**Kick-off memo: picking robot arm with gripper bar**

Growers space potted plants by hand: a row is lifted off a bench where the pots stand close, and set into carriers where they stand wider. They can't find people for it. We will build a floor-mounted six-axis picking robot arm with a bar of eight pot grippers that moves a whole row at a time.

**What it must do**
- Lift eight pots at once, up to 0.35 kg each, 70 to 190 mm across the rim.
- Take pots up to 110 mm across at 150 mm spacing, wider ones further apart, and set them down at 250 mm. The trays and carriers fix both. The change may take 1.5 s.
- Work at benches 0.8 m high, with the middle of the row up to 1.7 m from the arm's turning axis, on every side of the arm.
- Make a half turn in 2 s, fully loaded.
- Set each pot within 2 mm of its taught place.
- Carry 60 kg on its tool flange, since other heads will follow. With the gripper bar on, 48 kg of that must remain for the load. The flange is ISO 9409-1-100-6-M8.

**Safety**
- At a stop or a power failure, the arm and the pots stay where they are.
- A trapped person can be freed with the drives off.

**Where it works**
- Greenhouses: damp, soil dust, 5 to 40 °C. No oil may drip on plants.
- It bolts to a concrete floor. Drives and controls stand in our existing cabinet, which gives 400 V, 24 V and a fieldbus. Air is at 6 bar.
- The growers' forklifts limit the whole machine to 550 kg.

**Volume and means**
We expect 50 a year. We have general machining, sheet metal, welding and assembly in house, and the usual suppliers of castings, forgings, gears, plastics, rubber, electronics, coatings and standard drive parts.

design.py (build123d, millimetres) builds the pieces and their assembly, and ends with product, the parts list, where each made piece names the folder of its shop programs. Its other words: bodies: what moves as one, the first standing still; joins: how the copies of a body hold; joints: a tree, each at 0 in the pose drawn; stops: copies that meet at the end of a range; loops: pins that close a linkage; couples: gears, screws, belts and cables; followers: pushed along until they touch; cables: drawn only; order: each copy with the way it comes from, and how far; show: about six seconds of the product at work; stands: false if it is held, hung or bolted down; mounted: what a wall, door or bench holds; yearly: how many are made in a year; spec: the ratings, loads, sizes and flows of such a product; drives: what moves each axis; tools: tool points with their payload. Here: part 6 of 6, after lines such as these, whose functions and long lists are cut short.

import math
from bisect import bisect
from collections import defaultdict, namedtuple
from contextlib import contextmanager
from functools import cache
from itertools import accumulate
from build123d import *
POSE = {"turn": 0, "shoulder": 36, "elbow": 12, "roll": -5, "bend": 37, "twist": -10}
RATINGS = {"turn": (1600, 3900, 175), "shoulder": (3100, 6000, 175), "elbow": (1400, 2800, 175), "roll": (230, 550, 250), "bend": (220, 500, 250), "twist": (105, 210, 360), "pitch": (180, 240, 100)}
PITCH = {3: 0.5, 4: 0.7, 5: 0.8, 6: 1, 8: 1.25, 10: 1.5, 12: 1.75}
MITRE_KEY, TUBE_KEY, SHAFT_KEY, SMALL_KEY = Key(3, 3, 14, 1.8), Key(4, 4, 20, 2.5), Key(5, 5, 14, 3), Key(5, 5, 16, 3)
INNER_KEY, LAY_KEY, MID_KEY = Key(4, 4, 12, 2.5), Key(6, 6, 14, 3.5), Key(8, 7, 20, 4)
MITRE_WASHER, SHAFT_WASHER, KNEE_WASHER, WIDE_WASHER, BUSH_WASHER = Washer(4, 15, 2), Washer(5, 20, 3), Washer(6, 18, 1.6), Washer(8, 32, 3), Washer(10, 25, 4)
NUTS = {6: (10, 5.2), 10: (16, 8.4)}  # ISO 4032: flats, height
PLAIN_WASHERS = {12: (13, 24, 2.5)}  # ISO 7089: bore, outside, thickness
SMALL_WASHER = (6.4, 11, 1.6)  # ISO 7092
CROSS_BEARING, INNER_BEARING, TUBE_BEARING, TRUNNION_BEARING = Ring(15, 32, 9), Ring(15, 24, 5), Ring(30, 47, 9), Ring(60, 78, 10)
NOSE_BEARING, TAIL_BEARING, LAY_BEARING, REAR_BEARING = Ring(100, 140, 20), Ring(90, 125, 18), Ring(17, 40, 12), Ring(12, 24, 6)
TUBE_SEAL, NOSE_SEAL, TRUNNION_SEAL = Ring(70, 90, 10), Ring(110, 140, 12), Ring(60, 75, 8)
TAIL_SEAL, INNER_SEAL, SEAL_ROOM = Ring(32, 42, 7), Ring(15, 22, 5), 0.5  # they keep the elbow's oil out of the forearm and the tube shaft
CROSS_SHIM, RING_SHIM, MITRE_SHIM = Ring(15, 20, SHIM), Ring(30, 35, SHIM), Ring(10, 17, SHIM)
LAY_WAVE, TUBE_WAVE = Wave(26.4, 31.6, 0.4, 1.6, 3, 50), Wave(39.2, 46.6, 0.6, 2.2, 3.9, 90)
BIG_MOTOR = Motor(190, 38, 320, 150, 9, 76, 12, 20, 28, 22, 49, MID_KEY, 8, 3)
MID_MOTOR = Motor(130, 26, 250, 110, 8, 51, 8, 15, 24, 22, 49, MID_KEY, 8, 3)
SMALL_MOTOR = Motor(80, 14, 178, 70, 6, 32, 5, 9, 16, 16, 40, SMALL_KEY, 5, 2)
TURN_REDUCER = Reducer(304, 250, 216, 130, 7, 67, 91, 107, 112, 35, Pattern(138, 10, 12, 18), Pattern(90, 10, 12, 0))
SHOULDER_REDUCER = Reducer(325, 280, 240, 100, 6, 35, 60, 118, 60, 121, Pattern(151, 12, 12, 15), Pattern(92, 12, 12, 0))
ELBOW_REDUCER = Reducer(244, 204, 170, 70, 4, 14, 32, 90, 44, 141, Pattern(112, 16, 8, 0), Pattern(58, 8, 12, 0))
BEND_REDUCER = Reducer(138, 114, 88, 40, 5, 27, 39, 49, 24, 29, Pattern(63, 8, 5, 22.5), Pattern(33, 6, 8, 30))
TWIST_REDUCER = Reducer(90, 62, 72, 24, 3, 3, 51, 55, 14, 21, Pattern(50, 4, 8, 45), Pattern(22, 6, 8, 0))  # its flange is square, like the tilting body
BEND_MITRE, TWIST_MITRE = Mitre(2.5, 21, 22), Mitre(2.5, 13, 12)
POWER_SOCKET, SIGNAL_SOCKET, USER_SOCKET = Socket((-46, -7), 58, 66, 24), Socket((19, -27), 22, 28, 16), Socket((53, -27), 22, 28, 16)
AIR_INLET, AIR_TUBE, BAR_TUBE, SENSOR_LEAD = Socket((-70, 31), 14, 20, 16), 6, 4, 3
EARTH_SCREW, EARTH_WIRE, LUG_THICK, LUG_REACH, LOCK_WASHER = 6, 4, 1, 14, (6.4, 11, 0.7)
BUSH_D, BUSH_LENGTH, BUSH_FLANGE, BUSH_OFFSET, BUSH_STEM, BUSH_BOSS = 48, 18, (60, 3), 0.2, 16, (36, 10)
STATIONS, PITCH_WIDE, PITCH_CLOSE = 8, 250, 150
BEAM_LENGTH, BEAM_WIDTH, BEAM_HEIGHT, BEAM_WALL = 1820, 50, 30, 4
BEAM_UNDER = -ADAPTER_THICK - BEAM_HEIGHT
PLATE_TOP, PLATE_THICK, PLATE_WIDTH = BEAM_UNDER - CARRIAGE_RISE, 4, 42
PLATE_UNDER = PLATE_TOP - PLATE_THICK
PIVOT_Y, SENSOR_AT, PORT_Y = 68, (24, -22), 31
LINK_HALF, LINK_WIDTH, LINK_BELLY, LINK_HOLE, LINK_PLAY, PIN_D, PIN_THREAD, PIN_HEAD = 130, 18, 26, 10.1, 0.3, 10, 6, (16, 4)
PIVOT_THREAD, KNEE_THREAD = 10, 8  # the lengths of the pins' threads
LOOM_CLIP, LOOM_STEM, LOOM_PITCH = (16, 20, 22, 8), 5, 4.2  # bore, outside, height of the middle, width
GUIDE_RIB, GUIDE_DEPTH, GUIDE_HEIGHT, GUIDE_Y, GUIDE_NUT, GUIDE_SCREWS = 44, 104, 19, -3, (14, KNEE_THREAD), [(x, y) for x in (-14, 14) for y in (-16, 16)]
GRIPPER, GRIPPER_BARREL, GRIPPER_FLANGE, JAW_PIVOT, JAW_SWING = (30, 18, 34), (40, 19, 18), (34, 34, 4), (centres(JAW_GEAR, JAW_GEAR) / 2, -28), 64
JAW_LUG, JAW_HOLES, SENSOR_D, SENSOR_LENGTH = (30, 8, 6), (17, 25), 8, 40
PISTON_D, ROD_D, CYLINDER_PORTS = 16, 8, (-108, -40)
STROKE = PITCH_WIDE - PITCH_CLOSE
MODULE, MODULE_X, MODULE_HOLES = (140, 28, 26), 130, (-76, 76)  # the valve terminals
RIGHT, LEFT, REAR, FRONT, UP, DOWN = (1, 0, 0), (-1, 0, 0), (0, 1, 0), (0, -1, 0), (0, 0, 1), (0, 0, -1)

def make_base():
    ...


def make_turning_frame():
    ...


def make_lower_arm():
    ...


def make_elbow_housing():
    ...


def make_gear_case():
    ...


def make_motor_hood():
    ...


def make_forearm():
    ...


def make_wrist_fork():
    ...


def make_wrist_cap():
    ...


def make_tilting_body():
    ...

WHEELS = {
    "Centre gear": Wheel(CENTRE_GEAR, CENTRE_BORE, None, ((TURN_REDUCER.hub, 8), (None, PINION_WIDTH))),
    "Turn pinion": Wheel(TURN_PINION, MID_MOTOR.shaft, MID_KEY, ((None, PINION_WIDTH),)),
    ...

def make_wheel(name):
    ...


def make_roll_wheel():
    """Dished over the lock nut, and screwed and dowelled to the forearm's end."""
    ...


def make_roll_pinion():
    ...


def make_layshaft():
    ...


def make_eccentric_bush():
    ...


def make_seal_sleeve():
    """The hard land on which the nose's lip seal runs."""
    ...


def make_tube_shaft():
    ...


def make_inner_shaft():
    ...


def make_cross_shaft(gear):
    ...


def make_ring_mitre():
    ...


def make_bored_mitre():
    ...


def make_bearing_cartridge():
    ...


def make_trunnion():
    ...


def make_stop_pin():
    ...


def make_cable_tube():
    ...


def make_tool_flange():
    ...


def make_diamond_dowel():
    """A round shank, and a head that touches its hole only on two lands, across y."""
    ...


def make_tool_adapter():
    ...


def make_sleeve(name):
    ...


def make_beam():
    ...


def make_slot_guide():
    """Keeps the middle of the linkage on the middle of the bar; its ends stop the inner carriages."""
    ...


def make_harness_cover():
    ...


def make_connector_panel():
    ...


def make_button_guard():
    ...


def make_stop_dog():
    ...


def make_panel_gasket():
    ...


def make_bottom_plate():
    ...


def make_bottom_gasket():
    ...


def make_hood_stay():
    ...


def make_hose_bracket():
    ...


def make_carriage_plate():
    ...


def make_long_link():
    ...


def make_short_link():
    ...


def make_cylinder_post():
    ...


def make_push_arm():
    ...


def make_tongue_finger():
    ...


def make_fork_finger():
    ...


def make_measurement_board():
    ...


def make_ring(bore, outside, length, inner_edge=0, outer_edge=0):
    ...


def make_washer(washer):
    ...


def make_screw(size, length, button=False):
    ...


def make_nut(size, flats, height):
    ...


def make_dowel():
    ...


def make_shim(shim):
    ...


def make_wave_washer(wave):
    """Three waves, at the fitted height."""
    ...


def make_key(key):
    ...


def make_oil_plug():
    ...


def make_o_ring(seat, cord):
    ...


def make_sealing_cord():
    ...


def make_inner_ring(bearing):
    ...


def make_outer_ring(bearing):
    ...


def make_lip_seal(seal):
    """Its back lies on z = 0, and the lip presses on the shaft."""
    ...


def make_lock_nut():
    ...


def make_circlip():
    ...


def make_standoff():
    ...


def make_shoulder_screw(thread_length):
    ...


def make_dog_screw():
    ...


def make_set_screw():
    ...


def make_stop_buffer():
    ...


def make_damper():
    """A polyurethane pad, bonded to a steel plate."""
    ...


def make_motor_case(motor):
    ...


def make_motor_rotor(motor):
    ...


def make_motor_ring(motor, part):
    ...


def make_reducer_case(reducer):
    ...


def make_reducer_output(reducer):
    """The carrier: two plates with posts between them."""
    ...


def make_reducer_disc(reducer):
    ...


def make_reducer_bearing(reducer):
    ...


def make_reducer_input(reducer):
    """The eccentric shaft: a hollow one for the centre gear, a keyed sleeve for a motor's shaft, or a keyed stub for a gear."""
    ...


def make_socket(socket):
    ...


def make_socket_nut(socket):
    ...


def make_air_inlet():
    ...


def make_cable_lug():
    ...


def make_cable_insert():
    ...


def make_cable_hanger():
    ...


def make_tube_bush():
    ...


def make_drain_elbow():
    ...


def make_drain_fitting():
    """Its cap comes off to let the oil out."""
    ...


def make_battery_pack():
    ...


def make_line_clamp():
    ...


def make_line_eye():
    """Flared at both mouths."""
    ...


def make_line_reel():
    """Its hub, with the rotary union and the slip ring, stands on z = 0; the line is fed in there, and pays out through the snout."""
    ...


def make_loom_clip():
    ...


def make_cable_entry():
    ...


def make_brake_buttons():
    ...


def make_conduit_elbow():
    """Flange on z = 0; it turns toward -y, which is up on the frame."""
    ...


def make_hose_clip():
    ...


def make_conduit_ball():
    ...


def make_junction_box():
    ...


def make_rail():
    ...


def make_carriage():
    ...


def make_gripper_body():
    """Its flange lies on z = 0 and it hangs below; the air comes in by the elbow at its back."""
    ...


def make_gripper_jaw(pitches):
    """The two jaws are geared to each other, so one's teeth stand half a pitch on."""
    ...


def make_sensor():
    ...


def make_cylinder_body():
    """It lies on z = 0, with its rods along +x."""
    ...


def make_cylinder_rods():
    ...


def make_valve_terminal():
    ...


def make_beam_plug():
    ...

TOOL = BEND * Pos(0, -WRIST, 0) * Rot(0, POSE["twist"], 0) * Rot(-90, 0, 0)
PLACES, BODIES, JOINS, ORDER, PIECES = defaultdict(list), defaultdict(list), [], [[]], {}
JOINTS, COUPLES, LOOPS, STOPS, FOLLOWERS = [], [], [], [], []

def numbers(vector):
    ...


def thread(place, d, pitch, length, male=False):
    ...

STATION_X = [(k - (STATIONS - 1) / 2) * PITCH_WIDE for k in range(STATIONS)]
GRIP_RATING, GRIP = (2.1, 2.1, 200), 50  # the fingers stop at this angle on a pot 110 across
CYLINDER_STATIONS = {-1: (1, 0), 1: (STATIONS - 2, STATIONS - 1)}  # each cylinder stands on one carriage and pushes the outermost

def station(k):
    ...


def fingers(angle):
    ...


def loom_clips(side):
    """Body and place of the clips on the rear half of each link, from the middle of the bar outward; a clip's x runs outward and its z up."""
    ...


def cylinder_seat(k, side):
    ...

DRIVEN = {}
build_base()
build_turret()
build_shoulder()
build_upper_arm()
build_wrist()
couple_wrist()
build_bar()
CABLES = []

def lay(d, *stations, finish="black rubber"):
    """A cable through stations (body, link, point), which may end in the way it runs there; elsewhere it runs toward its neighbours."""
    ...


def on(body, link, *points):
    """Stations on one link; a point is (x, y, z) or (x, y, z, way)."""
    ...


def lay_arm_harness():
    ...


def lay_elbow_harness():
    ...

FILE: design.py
def lay_bar_harness():
    """The lines to the outer carriages ride on the links, so their length is the same at every pitch; those to the inner two hang in a loop."""
    middle, back, face = BEAM_UNDER + BEAM_HEIGHT / 2, BEAM_WIDTH / 2, BEAM_WIDTH / 2 + MODULE[2]
    inner = MODULE_X - MODULE[0] / 2
    for y, finish in ((back + 12, "grey rubber"), (back + 20, "clear")):
        lay(AIR_TUBE, *on("tool", TOOL, (inner, y, middle - 10, LEFT), (-inner, y, middle - 10, LEFT)), finish=finish)
    for side, (pusher, _) in CYLINDER_STATIONS.items():

        def loom(column, row, gaps):
            """Back along the links to the terminal, in one of the loom's nine lanes."""
            lane = (0, side * column * LOOM_PITCH, LOOM_CLIP[2] + row * LOOM_PITCH)
            clips = [(body, place, lane, LEFT) for body, place in loom_clips(side)[:2 * gaps][::-1]]
            return [*clips, *on("tool", TOOL, (side * (MODULE_X - 6 - 6 * column), face, middle - 4 + 6 * row, FRONT))]

        for rank, k in enumerate(range(STATIONS)[::side][STATIONS // 2:]):
            place, (x, y), level = TOOL * Pos(STATION_X[k], 0), SENSOR_AT, PLATE_TOP + 3
            air = [(0, PORT_Y, PLATE_UNDER - GRIPPER_FLANGE[2], UP), (0, PORT_Y, PLATE_TOP, UP), (0, PORT_Y + 16, PLATE_TOP + 14, REAR)]
            sensor = [(x + SENSOR_D / 2, y, level, RIGHT), (x + 14, y + 10, level, REAR), (x + 14, back, level, REAR)]
            if side > 0:
                sensor.append((2, face + 10, PLATE_TOP + (20 if rank else 8), (-1, 0.6, 0)))
            for row, d, start, finish in ((-1, BAR_TUBE, air, "clear"), (0, SENSOR_LEAD, sensor, "grey rubber")):
                loop = on("tool", TOOL, (side * (76 - 20 * row), face + 48 + 8 * row, middle - 8 + 8 * row, (-side, 0, 0)), (side * (inner + 4 - 10 * row), face, middle - 2 + 6 * row, FRONT))
                lay(d, *on(station(k), place, *start), *(loom(rank - 2, row, rank) if rank else loop), finish=finish)
        for column, (d, port, finish) in enumerate(((BAR_TUBE, CYLINDER_PORTS[0], "clear"), (SENSOR_LEAD, sum(CYLINDER_PORTS) / 2, "grey rubber"), (BAR_TUBE, CYLINDER_PORTS[1], "clear")), -1):
            turn = (side * (6 * column - 26), PIVOT_Y - 14, 6 * column - 14, (side * 0.3, 1, -0.8))
            lay(d, (station(pusher), cylinder_seat(pusher, side), (port, 0, 0), DOWN), *on(station(pusher), TOOL * Pos(STATION_X[pusher], 0), turn), *loom(column, 1, 2), finish=finish)


lay_arm_harness()
lay_elbow_harness()
lay_bar_harness()


def placed(name, piece):
    return [place * piece for place in PLACES[name]]


if __name__ == "__main__":
    assembly = Compound(children=[
        *placed("Base", make_base()),  # Base
        *placed("Panel gasket", make_panel_gasket()),  # Panel gasket
        *placed("Connector panel", make_connector_panel()),  # Connector panel
        *placed("Button guard", make_button_guard()),  # Button guard
        *placed("Measurement board", make_measurement_board()),  # Measurement board
        *placed("Stop dog", make_stop_dog()),  # Stop dog
        *placed("Turning frame", make_turning_frame()),  # Turning frame
        *placed("Stop pin", make_stop_pin()),  # Stop pin
        *placed("Centre gear", make_wheel("Centre gear")),  # Centre gear
        *placed("Cable tube", make_cable_tube()),  # Cable tube
        *placed("Turn pinion", make_wheel("Turn pinion")),  # Turn pinion
        *placed("Shoulder wheel", make_wheel("Shoulder wheel")),  # Shoulder wheel
        *placed("Shoulder pinion", make_wheel("Shoulder pinion")),  # Shoulder pinion
        *placed("Lower arm", make_lower_arm()),  # Lower arm
        *placed("Gear case", make_gear_case()),  # Gear case
        *placed("Eccentric bush", make_eccentric_bush()),  # Eccentric bush
        *placed("Forearm", make_forearm()),  # Forearm
        *placed("Seal sleeve", make_seal_sleeve()),  # Seal sleeve
        *placed("Roll wheel", make_roll_wheel()),  # Roll wheel
        *placed("Layshaft", make_layshaft()),  # Layshaft
        *placed("Lay wheel", make_wheel("Lay wheel")),  # Lay wheel
        *placed("Tube shaft", make_tube_shaft()),  # Tube shaft
        *placed("Inner shaft", make_inner_shaft()),  # Inner shaft
        *placed("Ring mitre", make_ring_mitre()),  # Ring mitre
        *placed("Tube wheel", make_wheel("Tube wheel")),  # Tube wheel
        *placed("Bored mitre", make_bored_mitre()),  # Bored mitre
        *placed("Shaft wheel", make_wheel("Shaft wheel")),  # Shaft wheel
        *placed("Elbow housing", make_elbow_housing()),  # Elbow housing
        *placed("Roll pinion", make_roll_pinion()),  # Roll pinion
        *placed("Wrist pinion", make_wheel("Wrist pinion")),  # Wrist pinion
        *placed("Hood stay", make_hood_stay()),  # Hood stay
        *placed("Motor hood", make_motor_hood()),  # Motor hood
        *placed("Hose bracket", make_hose_bracket()),  # Hose bracket
        *placed("Cover spacer", make_sleeve("Cover spacer")),  # Cover spacer
        *placed("Harness cover", make_harness_cover()),  # Harness cover
        *placed("Wrist fork", make_wrist_fork()),  # Wrist fork
        *placed("Bearing cartridge", make_bearing_cartridge()),  # Bearing cartridge
        *placed("Bend cross shaft", make_cross_shaft(BEND_MITRE)),  # Bend cross shaft
        *placed("Bearing sleeve", make_sleeve("Bearing sleeve")),  # Bearing sleeve
        *placed("Twist cross shaft", make_cross_shaft(TWIST_MITRE)),  # Twist cross shaft
        *placed("Tilting body", make_tilting_body()),  # Tilting body
        *placed("Cheek pinion", make_wheel("Cheek pinion")),  # Cheek pinion
        *placed("Cheek wheel", make_wheel("Cheek wheel")),  # Cheek wheel
        *placed("Trunnion", make_trunnion()),  # Trunnion
        *placed("Wrist cap", make_wrist_cap()),  # Wrist cap
        *placed("Tool flange", make_tool_flange()),  # Tool flange
        *placed("Tool adapter", make_tool_adapter()),  # Tool adapter
        *placed("Beam", make_beam()),  # Beam
        *placed("Slot guide", make_slot_guide()),  # Slot guide
        *placed("Carriage plate", make_carriage_plate()),  # Carriage plate
        *placed("Tongue finger", make_tongue_finger()),  # Tongue finger
        *placed("Fork finger", make_fork_finger()),  # Fork finger
        *placed("Cylinder post", make_cylinder_post()),  # Cylinder post
        *placed("Push arm", make_push_arm()),  # Push arm
        *placed("Guide nut", make_sleeve("Guide nut")),  # Guide nut
        *placed("Short link", make_short_link()),  # Short link
        *placed("Long link", make_long_link()),  # Long link
        *placed("Bottom gasket", make_bottom_gasket()),  # Bottom gasket
        *placed("Bottom plate", make_bottom_plate()),  # Bottom plate
        *placed("Diamond dowel", make_diamond_dowel()),  # Diamond dowel
        *placed("Cable lug", make_cable_lug()),  # Cable lug
        *placed("Lock washer", make_ring(*LOCK_WASHER)),  # Lock washer
        *placed("Power socket", make_socket(POWER_SOCKET)),  # Power socket
        *placed("Power socket nut", make_socket_nut(POWER_SOCKET)),  # Power socket nut
        *placed("Signal socket", make_socket(SIGNAL_SOCKET)),  # Signal socket
        *placed("Signal socket nut", make_socket_nut(SIGNAL_SOCKET)),  # Signal socket nut
        *placed("Air inlet", make_air_inlet()),  # Air inlet
        *placed("Air inlet nut", make_socket_nut(AIR_INLET)),  # Air inlet nut
        *placed("Brake buttons", make_brake_buttons()),  # Brake buttons
        *placed("Standoff", make_standoff()),  # Standoff
        *placed("Battery pack", make_battery_pack()),  # Battery pack
        *placed("Dog screw", make_dog_screw()),  # Dog screw
        *placed("Stop buffer", make_stop_buffer()),  # Stop buffer
        *placed("Set screw", make_set_screw()),  # Set screw
        *placed("Turn reducer case", make_reducer_case(TURN_REDUCER)),  # Turn reducer case
        *placed("Turn reducer output", make_reducer_output(TURN_REDUCER)),  # Turn reducer output
        *placed("Turn reducer input", make_reducer_input(TURN_REDUCER)),  # Turn reducer input
        *placed("Turn reducer disc", make_reducer_disc(TURN_REDUCER)),  # Turn reducer disc
        *placed("Turn reducer bearing", make_reducer_bearing(TURN_REDUCER)),  # Turn reducer bearing
        *placed("Tube bush", make_tube_bush()),  # Tube bush
        *placed("Cable hanger", make_cable_hanger()),  # Cable hanger
        *placed("Cable insert", make_cable_insert()),  # Cable insert
        *placed("Drain elbow", make_drain_elbow()),  # Drain elbow
        *placed("Drain fitting", make_drain_fitting()),  # Drain fitting
        *placed("Cable entry", make_cable_entry()),  # Cable entry
        *placed("Mid motor stator", make_motor_ring(MID_MOTOR, "stator")),  # Mid motor stator
        *placed("Mid motor case", make_motor_case(MID_MOTOR)),  # Mid motor case
        *placed("Mid motor bearing", make_motor_ring(MID_MOTOR, "bearing")),  # Mid motor bearing
        *placed("Mid motor brake", make_motor_ring(MID_MOTOR, "brake")),  # Mid motor brake
        *placed("Mid motor resolver", make_motor_ring(MID_MOTOR, "resolver")),  # Mid motor resolver
        *placed("Mid motor rotor", make_motor_rotor(MID_MOTOR)),  # Mid motor rotor
        *placed("Conduit elbow", make_conduit_elbow()),  # Conduit elbow
        *placed("Shoulder reducer case", make_reducer_case(SHOULDER_REDUCER)),  # Shoulder reducer case
        *placed("Shoulder reducer output", make_reducer_output(SHOULDER_REDUCER)),  # Shoulder reducer output
        *placed("Shoulder reducer input", make_reducer_input(SHOULDER_REDUCER)),  # Shoulder reducer input
        *placed("Shoulder reducer disc", make_reducer_disc(SHOULDER_REDUCER)),  # Shoulder reducer disc
        *placed("Shoulder reducer bearing", make_reducer_bearing(SHOULDER_REDUCER)),  # Shoulder reducer bearing
        *placed("Big motor stator", make_motor_ring(BIG_MOTOR, "stator")),  # Big motor stator
        *placed("Big motor case", make_motor_case(BIG_MOTOR)),  # Big motor case
        *placed("Big motor bearing", make_motor_ring(BIG_MOTOR, "bearing")),  # Big motor bearing
        *placed("Big motor brake", make_motor_ring(BIG_MOTOR, "brake")),  # Big motor brake
        *placed("Big motor resolver", make_motor_ring(BIG_MOTOR, "resolver")),  # Big motor resolver
        *placed("Big motor rotor", make_motor_rotor(BIG_MOTOR)),  # Big motor rotor
        *placed("Damper", make_damper()),  # Damper
        *placed("Line reel", make_line_reel()),  # Line reel
        *placed("Line eye", make_line_eye()),  # Line eye
        *placed("Line clamp", make_line_clamp()),  # Line clamp
        *placed("Lock nut", make_lock_nut()),  # Lock nut
        *placed("Circlip", make_circlip()),  # Circlip
        *placed("Small motor stator", make_motor_ring(SMALL_MOTOR, "stator")),  # Small motor stator
        *placed("Small motor case", make_motor_case(SMALL_MOTOR)),  # Small motor case
        *placed("Small motor bearing", make_motor_ring(SMALL_MOTOR, "bearing")),  # Small motor bearing
        *placed("Small motor brake", make_motor_ring(SMALL_MOTOR, "brake")),  # Small motor brake
        *placed("Small motor resolver", make_motor_ring(SMALL_MOTOR, "resolver")),  # Small motor resolver
        *placed("Small motor rotor", make_motor_rotor(SMALL_MOTOR)),  # Small motor rotor
        *placed("Elbow reducer case", make_reducer_case(ELBOW_REDUCER)),  # Elbow reducer case
        *placed("Elbow reducer output", make_reducer_output(ELBOW_REDUCER)),  # Elbow reducer output
        *placed("Elbow reducer input", make_reducer_input(ELBOW_REDUCER)),  # Elbow reducer input
        *placed("Elbow reducer disc", make_reducer_disc(ELBOW_REDUCER)),  # Elbow reducer disc
        *placed("Elbow reducer bearing", make_reducer_bearing(ELBOW_REDUCER)),  # Elbow reducer bearing
        *placed("Junction box", make_junction_box()),  # Junction box
        *placed("Conduit ball", make_conduit_ball()),  # Conduit ball
        *placed("Hose clip", make_hose_clip()),  # Hose clip
        *placed("Twist reducer case", make_reducer_case(TWIST_REDUCER)),  # Twist reducer case
        *placed("Twist reducer output", make_reducer_output(TWIST_REDUCER)),  # Twist reducer output
        *placed("Twist reducer input", make_reducer_input(TWIST_REDUCER)),  # Twist reducer input
        *placed("Twist reducer disc", make_reducer_disc(TWIST_REDUCER)),  # Twist reducer disc
        *placed("Twist reducer bearing", make_reducer_bearing(TWIST_REDUCER)),  # Twist reducer bearing
        *placed("Bend reducer case", make_reducer_case(BEND_REDUCER)),  # Bend reducer case
        *placed("Bend reducer output", make_reducer_output(BEND_REDUCER)),  # Bend reducer output
        *placed("Bend reducer input", make_reducer_input(BEND_REDUCER)),  # Bend reducer input
        *placed("Bend reducer disc", make_reducer_disc(BEND_REDUCER)),  # Bend reducer disc
        *placed("Bend reducer bearing", make_reducer_bearing(BEND_REDUCER)),  # Bend reducer bearing
        *placed("Sealing cord", make_sealing_cord()),  # Sealing cord
        *placed("Beam plug", make_beam_plug()),  # Beam plug
        *placed("Rail", make_rail()),  # Rail
        *placed("Carriage", make_carriage()),  # Carriage
        *placed("Valve terminal", make_valve_terminal()),  # Valve terminal
        *placed("Gripper body", make_gripper_body()),  # Gripper body
        *placed("Gripper jaw", make_gripper_jaw(0)),  # Gripper jaw
        *placed("Gripper mate", make_gripper_jaw(0.5)),  # Gripper mate
        *placed("Plant sensor", make_sensor()),  # Plant sensor
        *placed("Sensor nut", make_nut(SENSOR_D, 12, 4)),  # Sensor nut
        *placed("Cylinder body", make_cylinder_body()),  # Cylinder body
        *placed("Cylinder rods", make_cylinder_rods()),  # Cylinder rods
        *placed("Loom clip", make_loom_clip()),  # Loom clip
        *placed("Pivot pin", make_shoulder_screw(PIVOT_THREAD)),  # Pivot pin
        *placed("Knee pin", make_shoulder_screw(KNEE_THREAD)),  # Knee pin
        *placed("Bearing 12x24 inner", make_inner_ring(REAR_BEARING)),  # Bearing 12x24 inner
        *placed("Bearing 12x24 outer", make_outer_ring(REAR_BEARING)),  # Bearing 12x24 outer
        *placed("Bearing 15x24 inner", make_inner_ring(INNER_BEARING)),  # Bearing 15x24 inner
        *placed("Bearing 15x24 outer", make_outer_ring(INNER_BEARING)),  # Bearing 15x24 outer
        *placed("Bearing 15x32 inner", make_inner_ring(CROSS_BEARING)),  # Bearing 15x32 inner
        *placed("Bearing 15x32 outer", make_outer_ring(CROSS_BEARING)),  # Bearing 15x32 outer
        *placed("Bearing 17x40 inner", make_inner_ring(LAY_BEARING)),  # Bearing 17x40 inner
        *placed("Bearing 17x40 outer", make_outer_ring(LAY_BEARING)),  # Bearing 17x40 outer
        *placed("Bearing 30x47 inner", make_inner_ring(TUBE_BEARING)),  # Bearing 30x47 inner
        *placed("Bearing 30x47 outer", make_outer_ring(TUBE_BEARING)),  # Bearing 30x47 outer
        *placed("Bearing 60x78 inner", make_inner_ring(TRUNNION_BEARING)),  # Bearing 60x78 inner
        *placed("Bearing 60x78 outer", make_outer_ring(TRUNNION_BEARING)),  # Bearing 60x78 outer
        *placed("Bearing 90x125 inner", make_inner_ring(TAIL_BEARING)),  # Bearing 90x125 inner
        *placed("Bearing 90x125 outer", make_outer_ring(TAIL_BEARING)),  # Bearing 90x125 outer
        *placed("Bearing 100x140 inner", make_inner_ring(NOSE_BEARING)),  # Bearing 100x140 inner
        *placed("Bearing 100x140 outer", make_outer_ring(NOSE_BEARING)),  # Bearing 100x140 outer
        *placed("Button screw M3x6", make_screw(3, 6, True)),  # Button screw M3x6
        *placed("Button screw M3x8", make_screw(3, 8, True)),  # Button screw M3x8
        *placed("Button screw M3x16", make_screw(3, 16, True)),  # Button screw M3x16
        *placed("Button screw M4x8", make_screw(4, 8, True)),  # Button screw M4x8
        *placed("Button screw M4x10", make_screw(4, 10, True)),  # Button screw M4x10
        *placed("Button screw M5x10", make_screw(5, 10, True)),  # Button screw M5x10
        *placed("Button screw M5x12", make_screw(5, 12, True)),  # Button screw M5x12
        *placed("Button screw M5x20", make_screw(5, 20, True)),  # Button screw M5x20
        *placed("Button screw M6x8", make_screw(6, 8, True)),  # Button screw M6x8
        *placed("Button screw M6x12", make_screw(6, 12, True)),  # Button screw M6x12
        *placed("Button screw M8x20", make_screw(8, 20, True)),  # Button screw M8x20
        *placed("Button screw M8x60", make_screw(8, 60, True)),  # Button screw M8x60
        *placed("Dowel", make_dowel()),  # Dowel
        *placed("Key 3x14", make_key(MITRE_KEY)),  # Key 3x14
        *placed("Key 4x12", make_key(INNER_KEY)),  # Key 4x12
        *placed("Key 4x20", make_key(TUBE_KEY)),  # Key 4x20
        *placed("Key 5x14", make_key(SHAFT_KEY)),  # Key 5x14
        *placed("Key 6x14", make_key(LAY_KEY)),  # Key 6x14
        *placed("Lip seal 15", make_lip_seal(INNER_SEAL)),  # Lip seal 15
        *placed("Lip seal 32", make_lip_seal(TAIL_SEAL)),  # Lip seal 32
        *placed("Lip seal 60", make_lip_seal(TRUNNION_SEAL)),  # Lip seal 60
        *placed("Lip seal 70", make_lip_seal(TUBE_SEAL)),  # Lip seal 70
        *placed("Lip seal 110", make_lip_seal(NOSE_SEAL)),  # Lip seal 110
        *placed("Nut M6", make_nut(6, *NUTS[6])),  # Nut M6
        *placed("Nut M10", make_nut(10, *NUTS[10])),  # Nut M10
        *placed("O ring 13", make_o_ring(BUSH_STEM, 2)),  # O ring 13
        *placed("O ring 67", make_o_ring(SMALL_MOTOR.pilot, SMALL_MOTOR.cord)),  # O ring 67
        *placed("O ring 105", make_o_ring(MID_MOTOR.pilot, MID_MOTOR.cord)),  # O ring 105
        *placed("O ring 145", make_o_ring(BIG_MOTOR.pilot, BIG_MOTOR.cord)),  # O ring 145
        *placed("O ring 199", make_o_ring(ELBOW_REDUCER.body, 3)),  # O ring 199
        *placed("O ring 245", make_o_ring(TURN_REDUCER.body, 3)),  # O ring 245
        *placed("O ring 275", make_o_ring(SHOULDER_REDUCER.body, 3)),  # O ring 275
        *placed("Oil plug", make_oil_plug()),  # Oil plug
        *placed("Plain washer M12", make_ring(*PLAIN_WASHERS[12])),  # Plain washer M12
        *placed("Screw M3x10", make_screw(3, 10)),  # Screw M3x10
        *placed("Screw M3x12", make_screw(3, 12)),  # Screw M3x12
        *placed("Screw M4x10", make_screw(4, 10)),  # Screw M4x10
        *placed("Screw M4x12", make_screw(4, 12)),  # Screw M4x12
        *placed("Screw M4x16", make_screw(4, 16)),  # Screw M4x16
        *placed("Screw M4x20", make_screw(4, 20)),  # Screw M4x20
        *placed("Screw M5x16", make_screw(5, 16)),  # Screw M5x16
        *placed("Screw M5x20", make_screw(5, 20)),  # Screw M5x20
        *placed("Screw M5x25", make_screw(5, 25)),  # Screw M5x25
        *placed("Screw M5x55", make_screw(5, 55)),  # Screw M5x55
        *placed("Screw M6x16", make_screw(6, 16)),  # Screw M6x16
        *placed("Screw M6x30", make_screw(6, 30)),  # Screw M6x30
        *placed("Screw M8x16", make_screw(8, 16)),  # Screw M8x16
        *placed("Screw M8x25", make_screw(8, 25)),  # Screw M8x25
        *placed("Screw M8x30", make_screw(8, 30)),  # Screw M8x30
        *placed("Screw M8x35", make_screw(8, 35)),  # Screw M8x35
        *placed("Screw M8x55", make_screw(8, 55)),  # Screw M8x55
        *placed("Screw M10x35", make_screw(10, 35)),  # Screw M10x35
        *placed("Screw M12x40", make_screw(12, 40)),  # Screw M12x40
        *placed("Screw M12x45", make_screw(12, 45)),  # Screw M12x45
        *placed("Shim 10", make_shim(MITRE_SHIM)),  # Shim 10
        *placed("Shim 15", make_shim(CROSS_SHIM)),  # Shim 15
        *placed("Shim 30", make_shim(RING_SHIM)),  # Shim 30
        *placed("Small washer M6", make_ring(*SMALL_WASHER)),  # Small washer M6
        *placed("Washer M4", make_washer(MITRE_WASHER)),  # Washer M4
        *placed("Washer M5", make_washer(SHAFT_WASHER)),  # Washer M5
        *placed("Washer M6", make_washer(KNEE_WASHER)),  # Washer M6
        *placed("Washer M8", make_washer(WIDE_WASHER)),  # Washer M8
        *placed("Washer M10", make_washer(BUSH_WASHER)),  # Washer M10
        *placed("Wave washer 32", make_wave_washer(LAY_WAVE)),  # Wave washer 32
        *placed("Wave washer 47", make_wave_washer(TUBE_WAVE)),  # Wave washer 47
    ])


def made(material, finish, *names):
    PIECES.update({name: {"folder": name.lower().replace(" ", "_"), "material": material, "finish": finish} for name in names})


made("ductile iron", "white paint", "Base", "Turning frame", "Tilting body")
made("aluminium A356", "white paint", "Lower arm", "Elbow housing", "Gear case", "Forearm", "Wrist fork", "Wrist cap")
made("PC-ABS V0", "white plastic", "Motor hood")
made("aluminium 6061-T6", "black paint", "Harness cover")
made("aluminium 5052-H32", "white paint", "Hose bracket")
made("case-hardening steel 16MnCr5", "steel", *WHEELS, "Roll pinion", "Layshaft", "Ring mitre", "Bored mitre", "Bend cross shaft", "Twist cross shaft")
made("steel C45", "blackened steel", "Tube shaft", "Inner shaft", "Bearing cartridge", "Trunnion", "Bearing sleeve", "Cable tube")
made("steel C45", "nickel", "Tool flange")
made("aluminium 6061-T6", "aluminium", "Tool adapter", "Cover spacer", "Beam")
made("stainless steel 304", "stainless steel", "Connector panel", "Hood stay", "Carriage plate", "Long link", "Short link", "Cylinder post", "Push arm", "Tongue finger", "Fork finger")
made("acetal (POM)", "black plastic", "Slot guide")
made("brass C360", "brass", "Guide nut")
made("FR4", "green plastic", "Measurement board")
made("rubber EPDM", "black rubber", "Panel gasket")
made("acetal (POM)", "black plastic", "Button guard")
made("steel C45", "zinc steel", "Stop dog", "Stop pin")
made("steel C45", "steel", "Eccentric bush")
made("case-hardening steel 16MnCr5", "steel", "Seal sleeve")
made("aluminium 5052-H32", "aluminium", "Bottom plate")
made("rubber EPDM", "black rubber", "Bottom gasket")
made("case-hardening steel 16MnCr5", "steel", "Diamond dowel")
PIECES["Guide nut"]["threads"] = [thread(Pos(0, 0, GUIDE_NUT[1]), PIN_THREAD, PITCH[PIN_THREAD], GUIDE_NUT[1])]

DRIVES = [{"joint": joint, "by": parts, **dict(zip(("rated", "peak", "speed"), RATINGS.get(joint, GRIP_RATING))), "brake": joint in (*POSE, "pitch")} for joint, parts in DRIVEN.items()]
for drive in DRIVES:
    if drive["joint"] in ("bend", "twist"):
        drive["with"] = {"bend": "roll", "twist": "bend"}[drive["joint"]]  # motor 6 turns with the roll as well as the bend


def reach(turn, shoulder, elbow, twist=0):
    return {"turn": turn, "shoulder": shoulder, "elbow": elbow, "roll": -POSE["roll"], "bend": 90 - POSE["shoulder"] - POSE["elbow"] - POSE["bend"] - shoulder - elbow, "twist": twist - POSE["twist"]}


product = {
    "name": "Picking robot with gripper bar",
    "yearly": 50,
    "pieces": PIECES,
    "bodies": dict(BODIES),
    "joins": JOINS,
    "joints": JOINTS,
    "stops": STOPS,
    "followers": FOLLOWERS,
    "loops": LOOPS,
    "couples": COUPLES,
    "drives": DRIVES,
    # The payload is the arm's 64 kg, less the bar; the grippers and their linkage are for pots of 0.35 kg at most, and 2.8 kg a row.
    "tools": [{"on": "Tool flange-1", "at": numbers(TOOL.position), "payload_kg": 48}],
    # Supply, all from the controller's cabinet, which fuses each rail, and whose stop circuit opens the drives' contactors, drops the brakes and cuts the valves' 24 V:
    #   400 V from six drives by the power socket, each rated for its motor's standing and peak current: motor 1 (3 kW, 10 / 31 A, drive 35 A) by a 10 mm cable
    #     of 2.5 mm2, motor 2 (4.5 kW, 21 / 53 A, drive 60 A) by a 12 mm cable of 4 mm2, and motor 3 (3 kW, 10 / 31 A, drive 35 A, 2.5 mm2) and motors 4 to 6
    #     (1.2 kW, 3 / 9 A, drives 10 A, 0.75 mm2) by the 14 mm trunk, which runs uncut from the socket to the junction box
    #   earth by the power socket to a screw each on panel, base and turning frame, by the trunk to one on the elbow, and in each motor's cable
    #   24 V 5 A for the six brakes, in the same cables; the release buttons on the panel feed them by hand, from a line that the battery box beside the cabinet keeps live
    #   24 V 0.3 A by the signal socket for the measurement board, which reads resolvers 1 and 2 by 7 mm cables and 3 to 6 by the 9 mm trunk;
    #     with the supply off its battery pack feeds all of it, excitation too, and a lead from the release buttons wakes it
    #   24 V 1.5 A and fieldbus by the user socket, and air at 6 bar by its inlet, through the conduit and the tool line to the two valve
    #     terminals, each of which works four grippers and one cylinder, and reads four plant sensors and the cylinder's position;
    #     at a stop both sides of the cylinders vent, so that their rod locks close, and the grippers keep their air and their pots
    "cables": CABLES,
    "order": ORDER[0],
    "show": [
        {"move": {**reach(0, -6, -2), "pitch": STROKE}, "seconds": 1.1},
        {"move": reach(0, 8, 0), "seconds": 0.6},
        {"move": {**reach(0, 8, 0), **fingers(GRIP)}, "seconds": 0.4},
        {"move": reach(0, -18, -6), "seconds": 0.8},
        {"move": {**reach(80, -14, 4, 80), "pitch": 0}, "seconds": 1.3},
        {"move": reach(80, 4, 10, 80), "seconds": 0.7},
        {"move": {**reach(80, 4, 10, 80), **fingers(0)}, "seconds": 0.4},
        {"move": {**reach(30, -16, -8, 30), "roll": 12}, "seconds": 1},
        {"move": dict.fromkeys(POSE, 0), "seconds": 0.8},
    ],
    "stands": False,
    "mounted": ["Base-1"],
    "spec": {"grams": 440500, "volts": 400, "mates": [["Tool flange-1", "PCD 100"]]},  # the arm's 425 kg, and an estimate of 15.5 kg for the bar
}
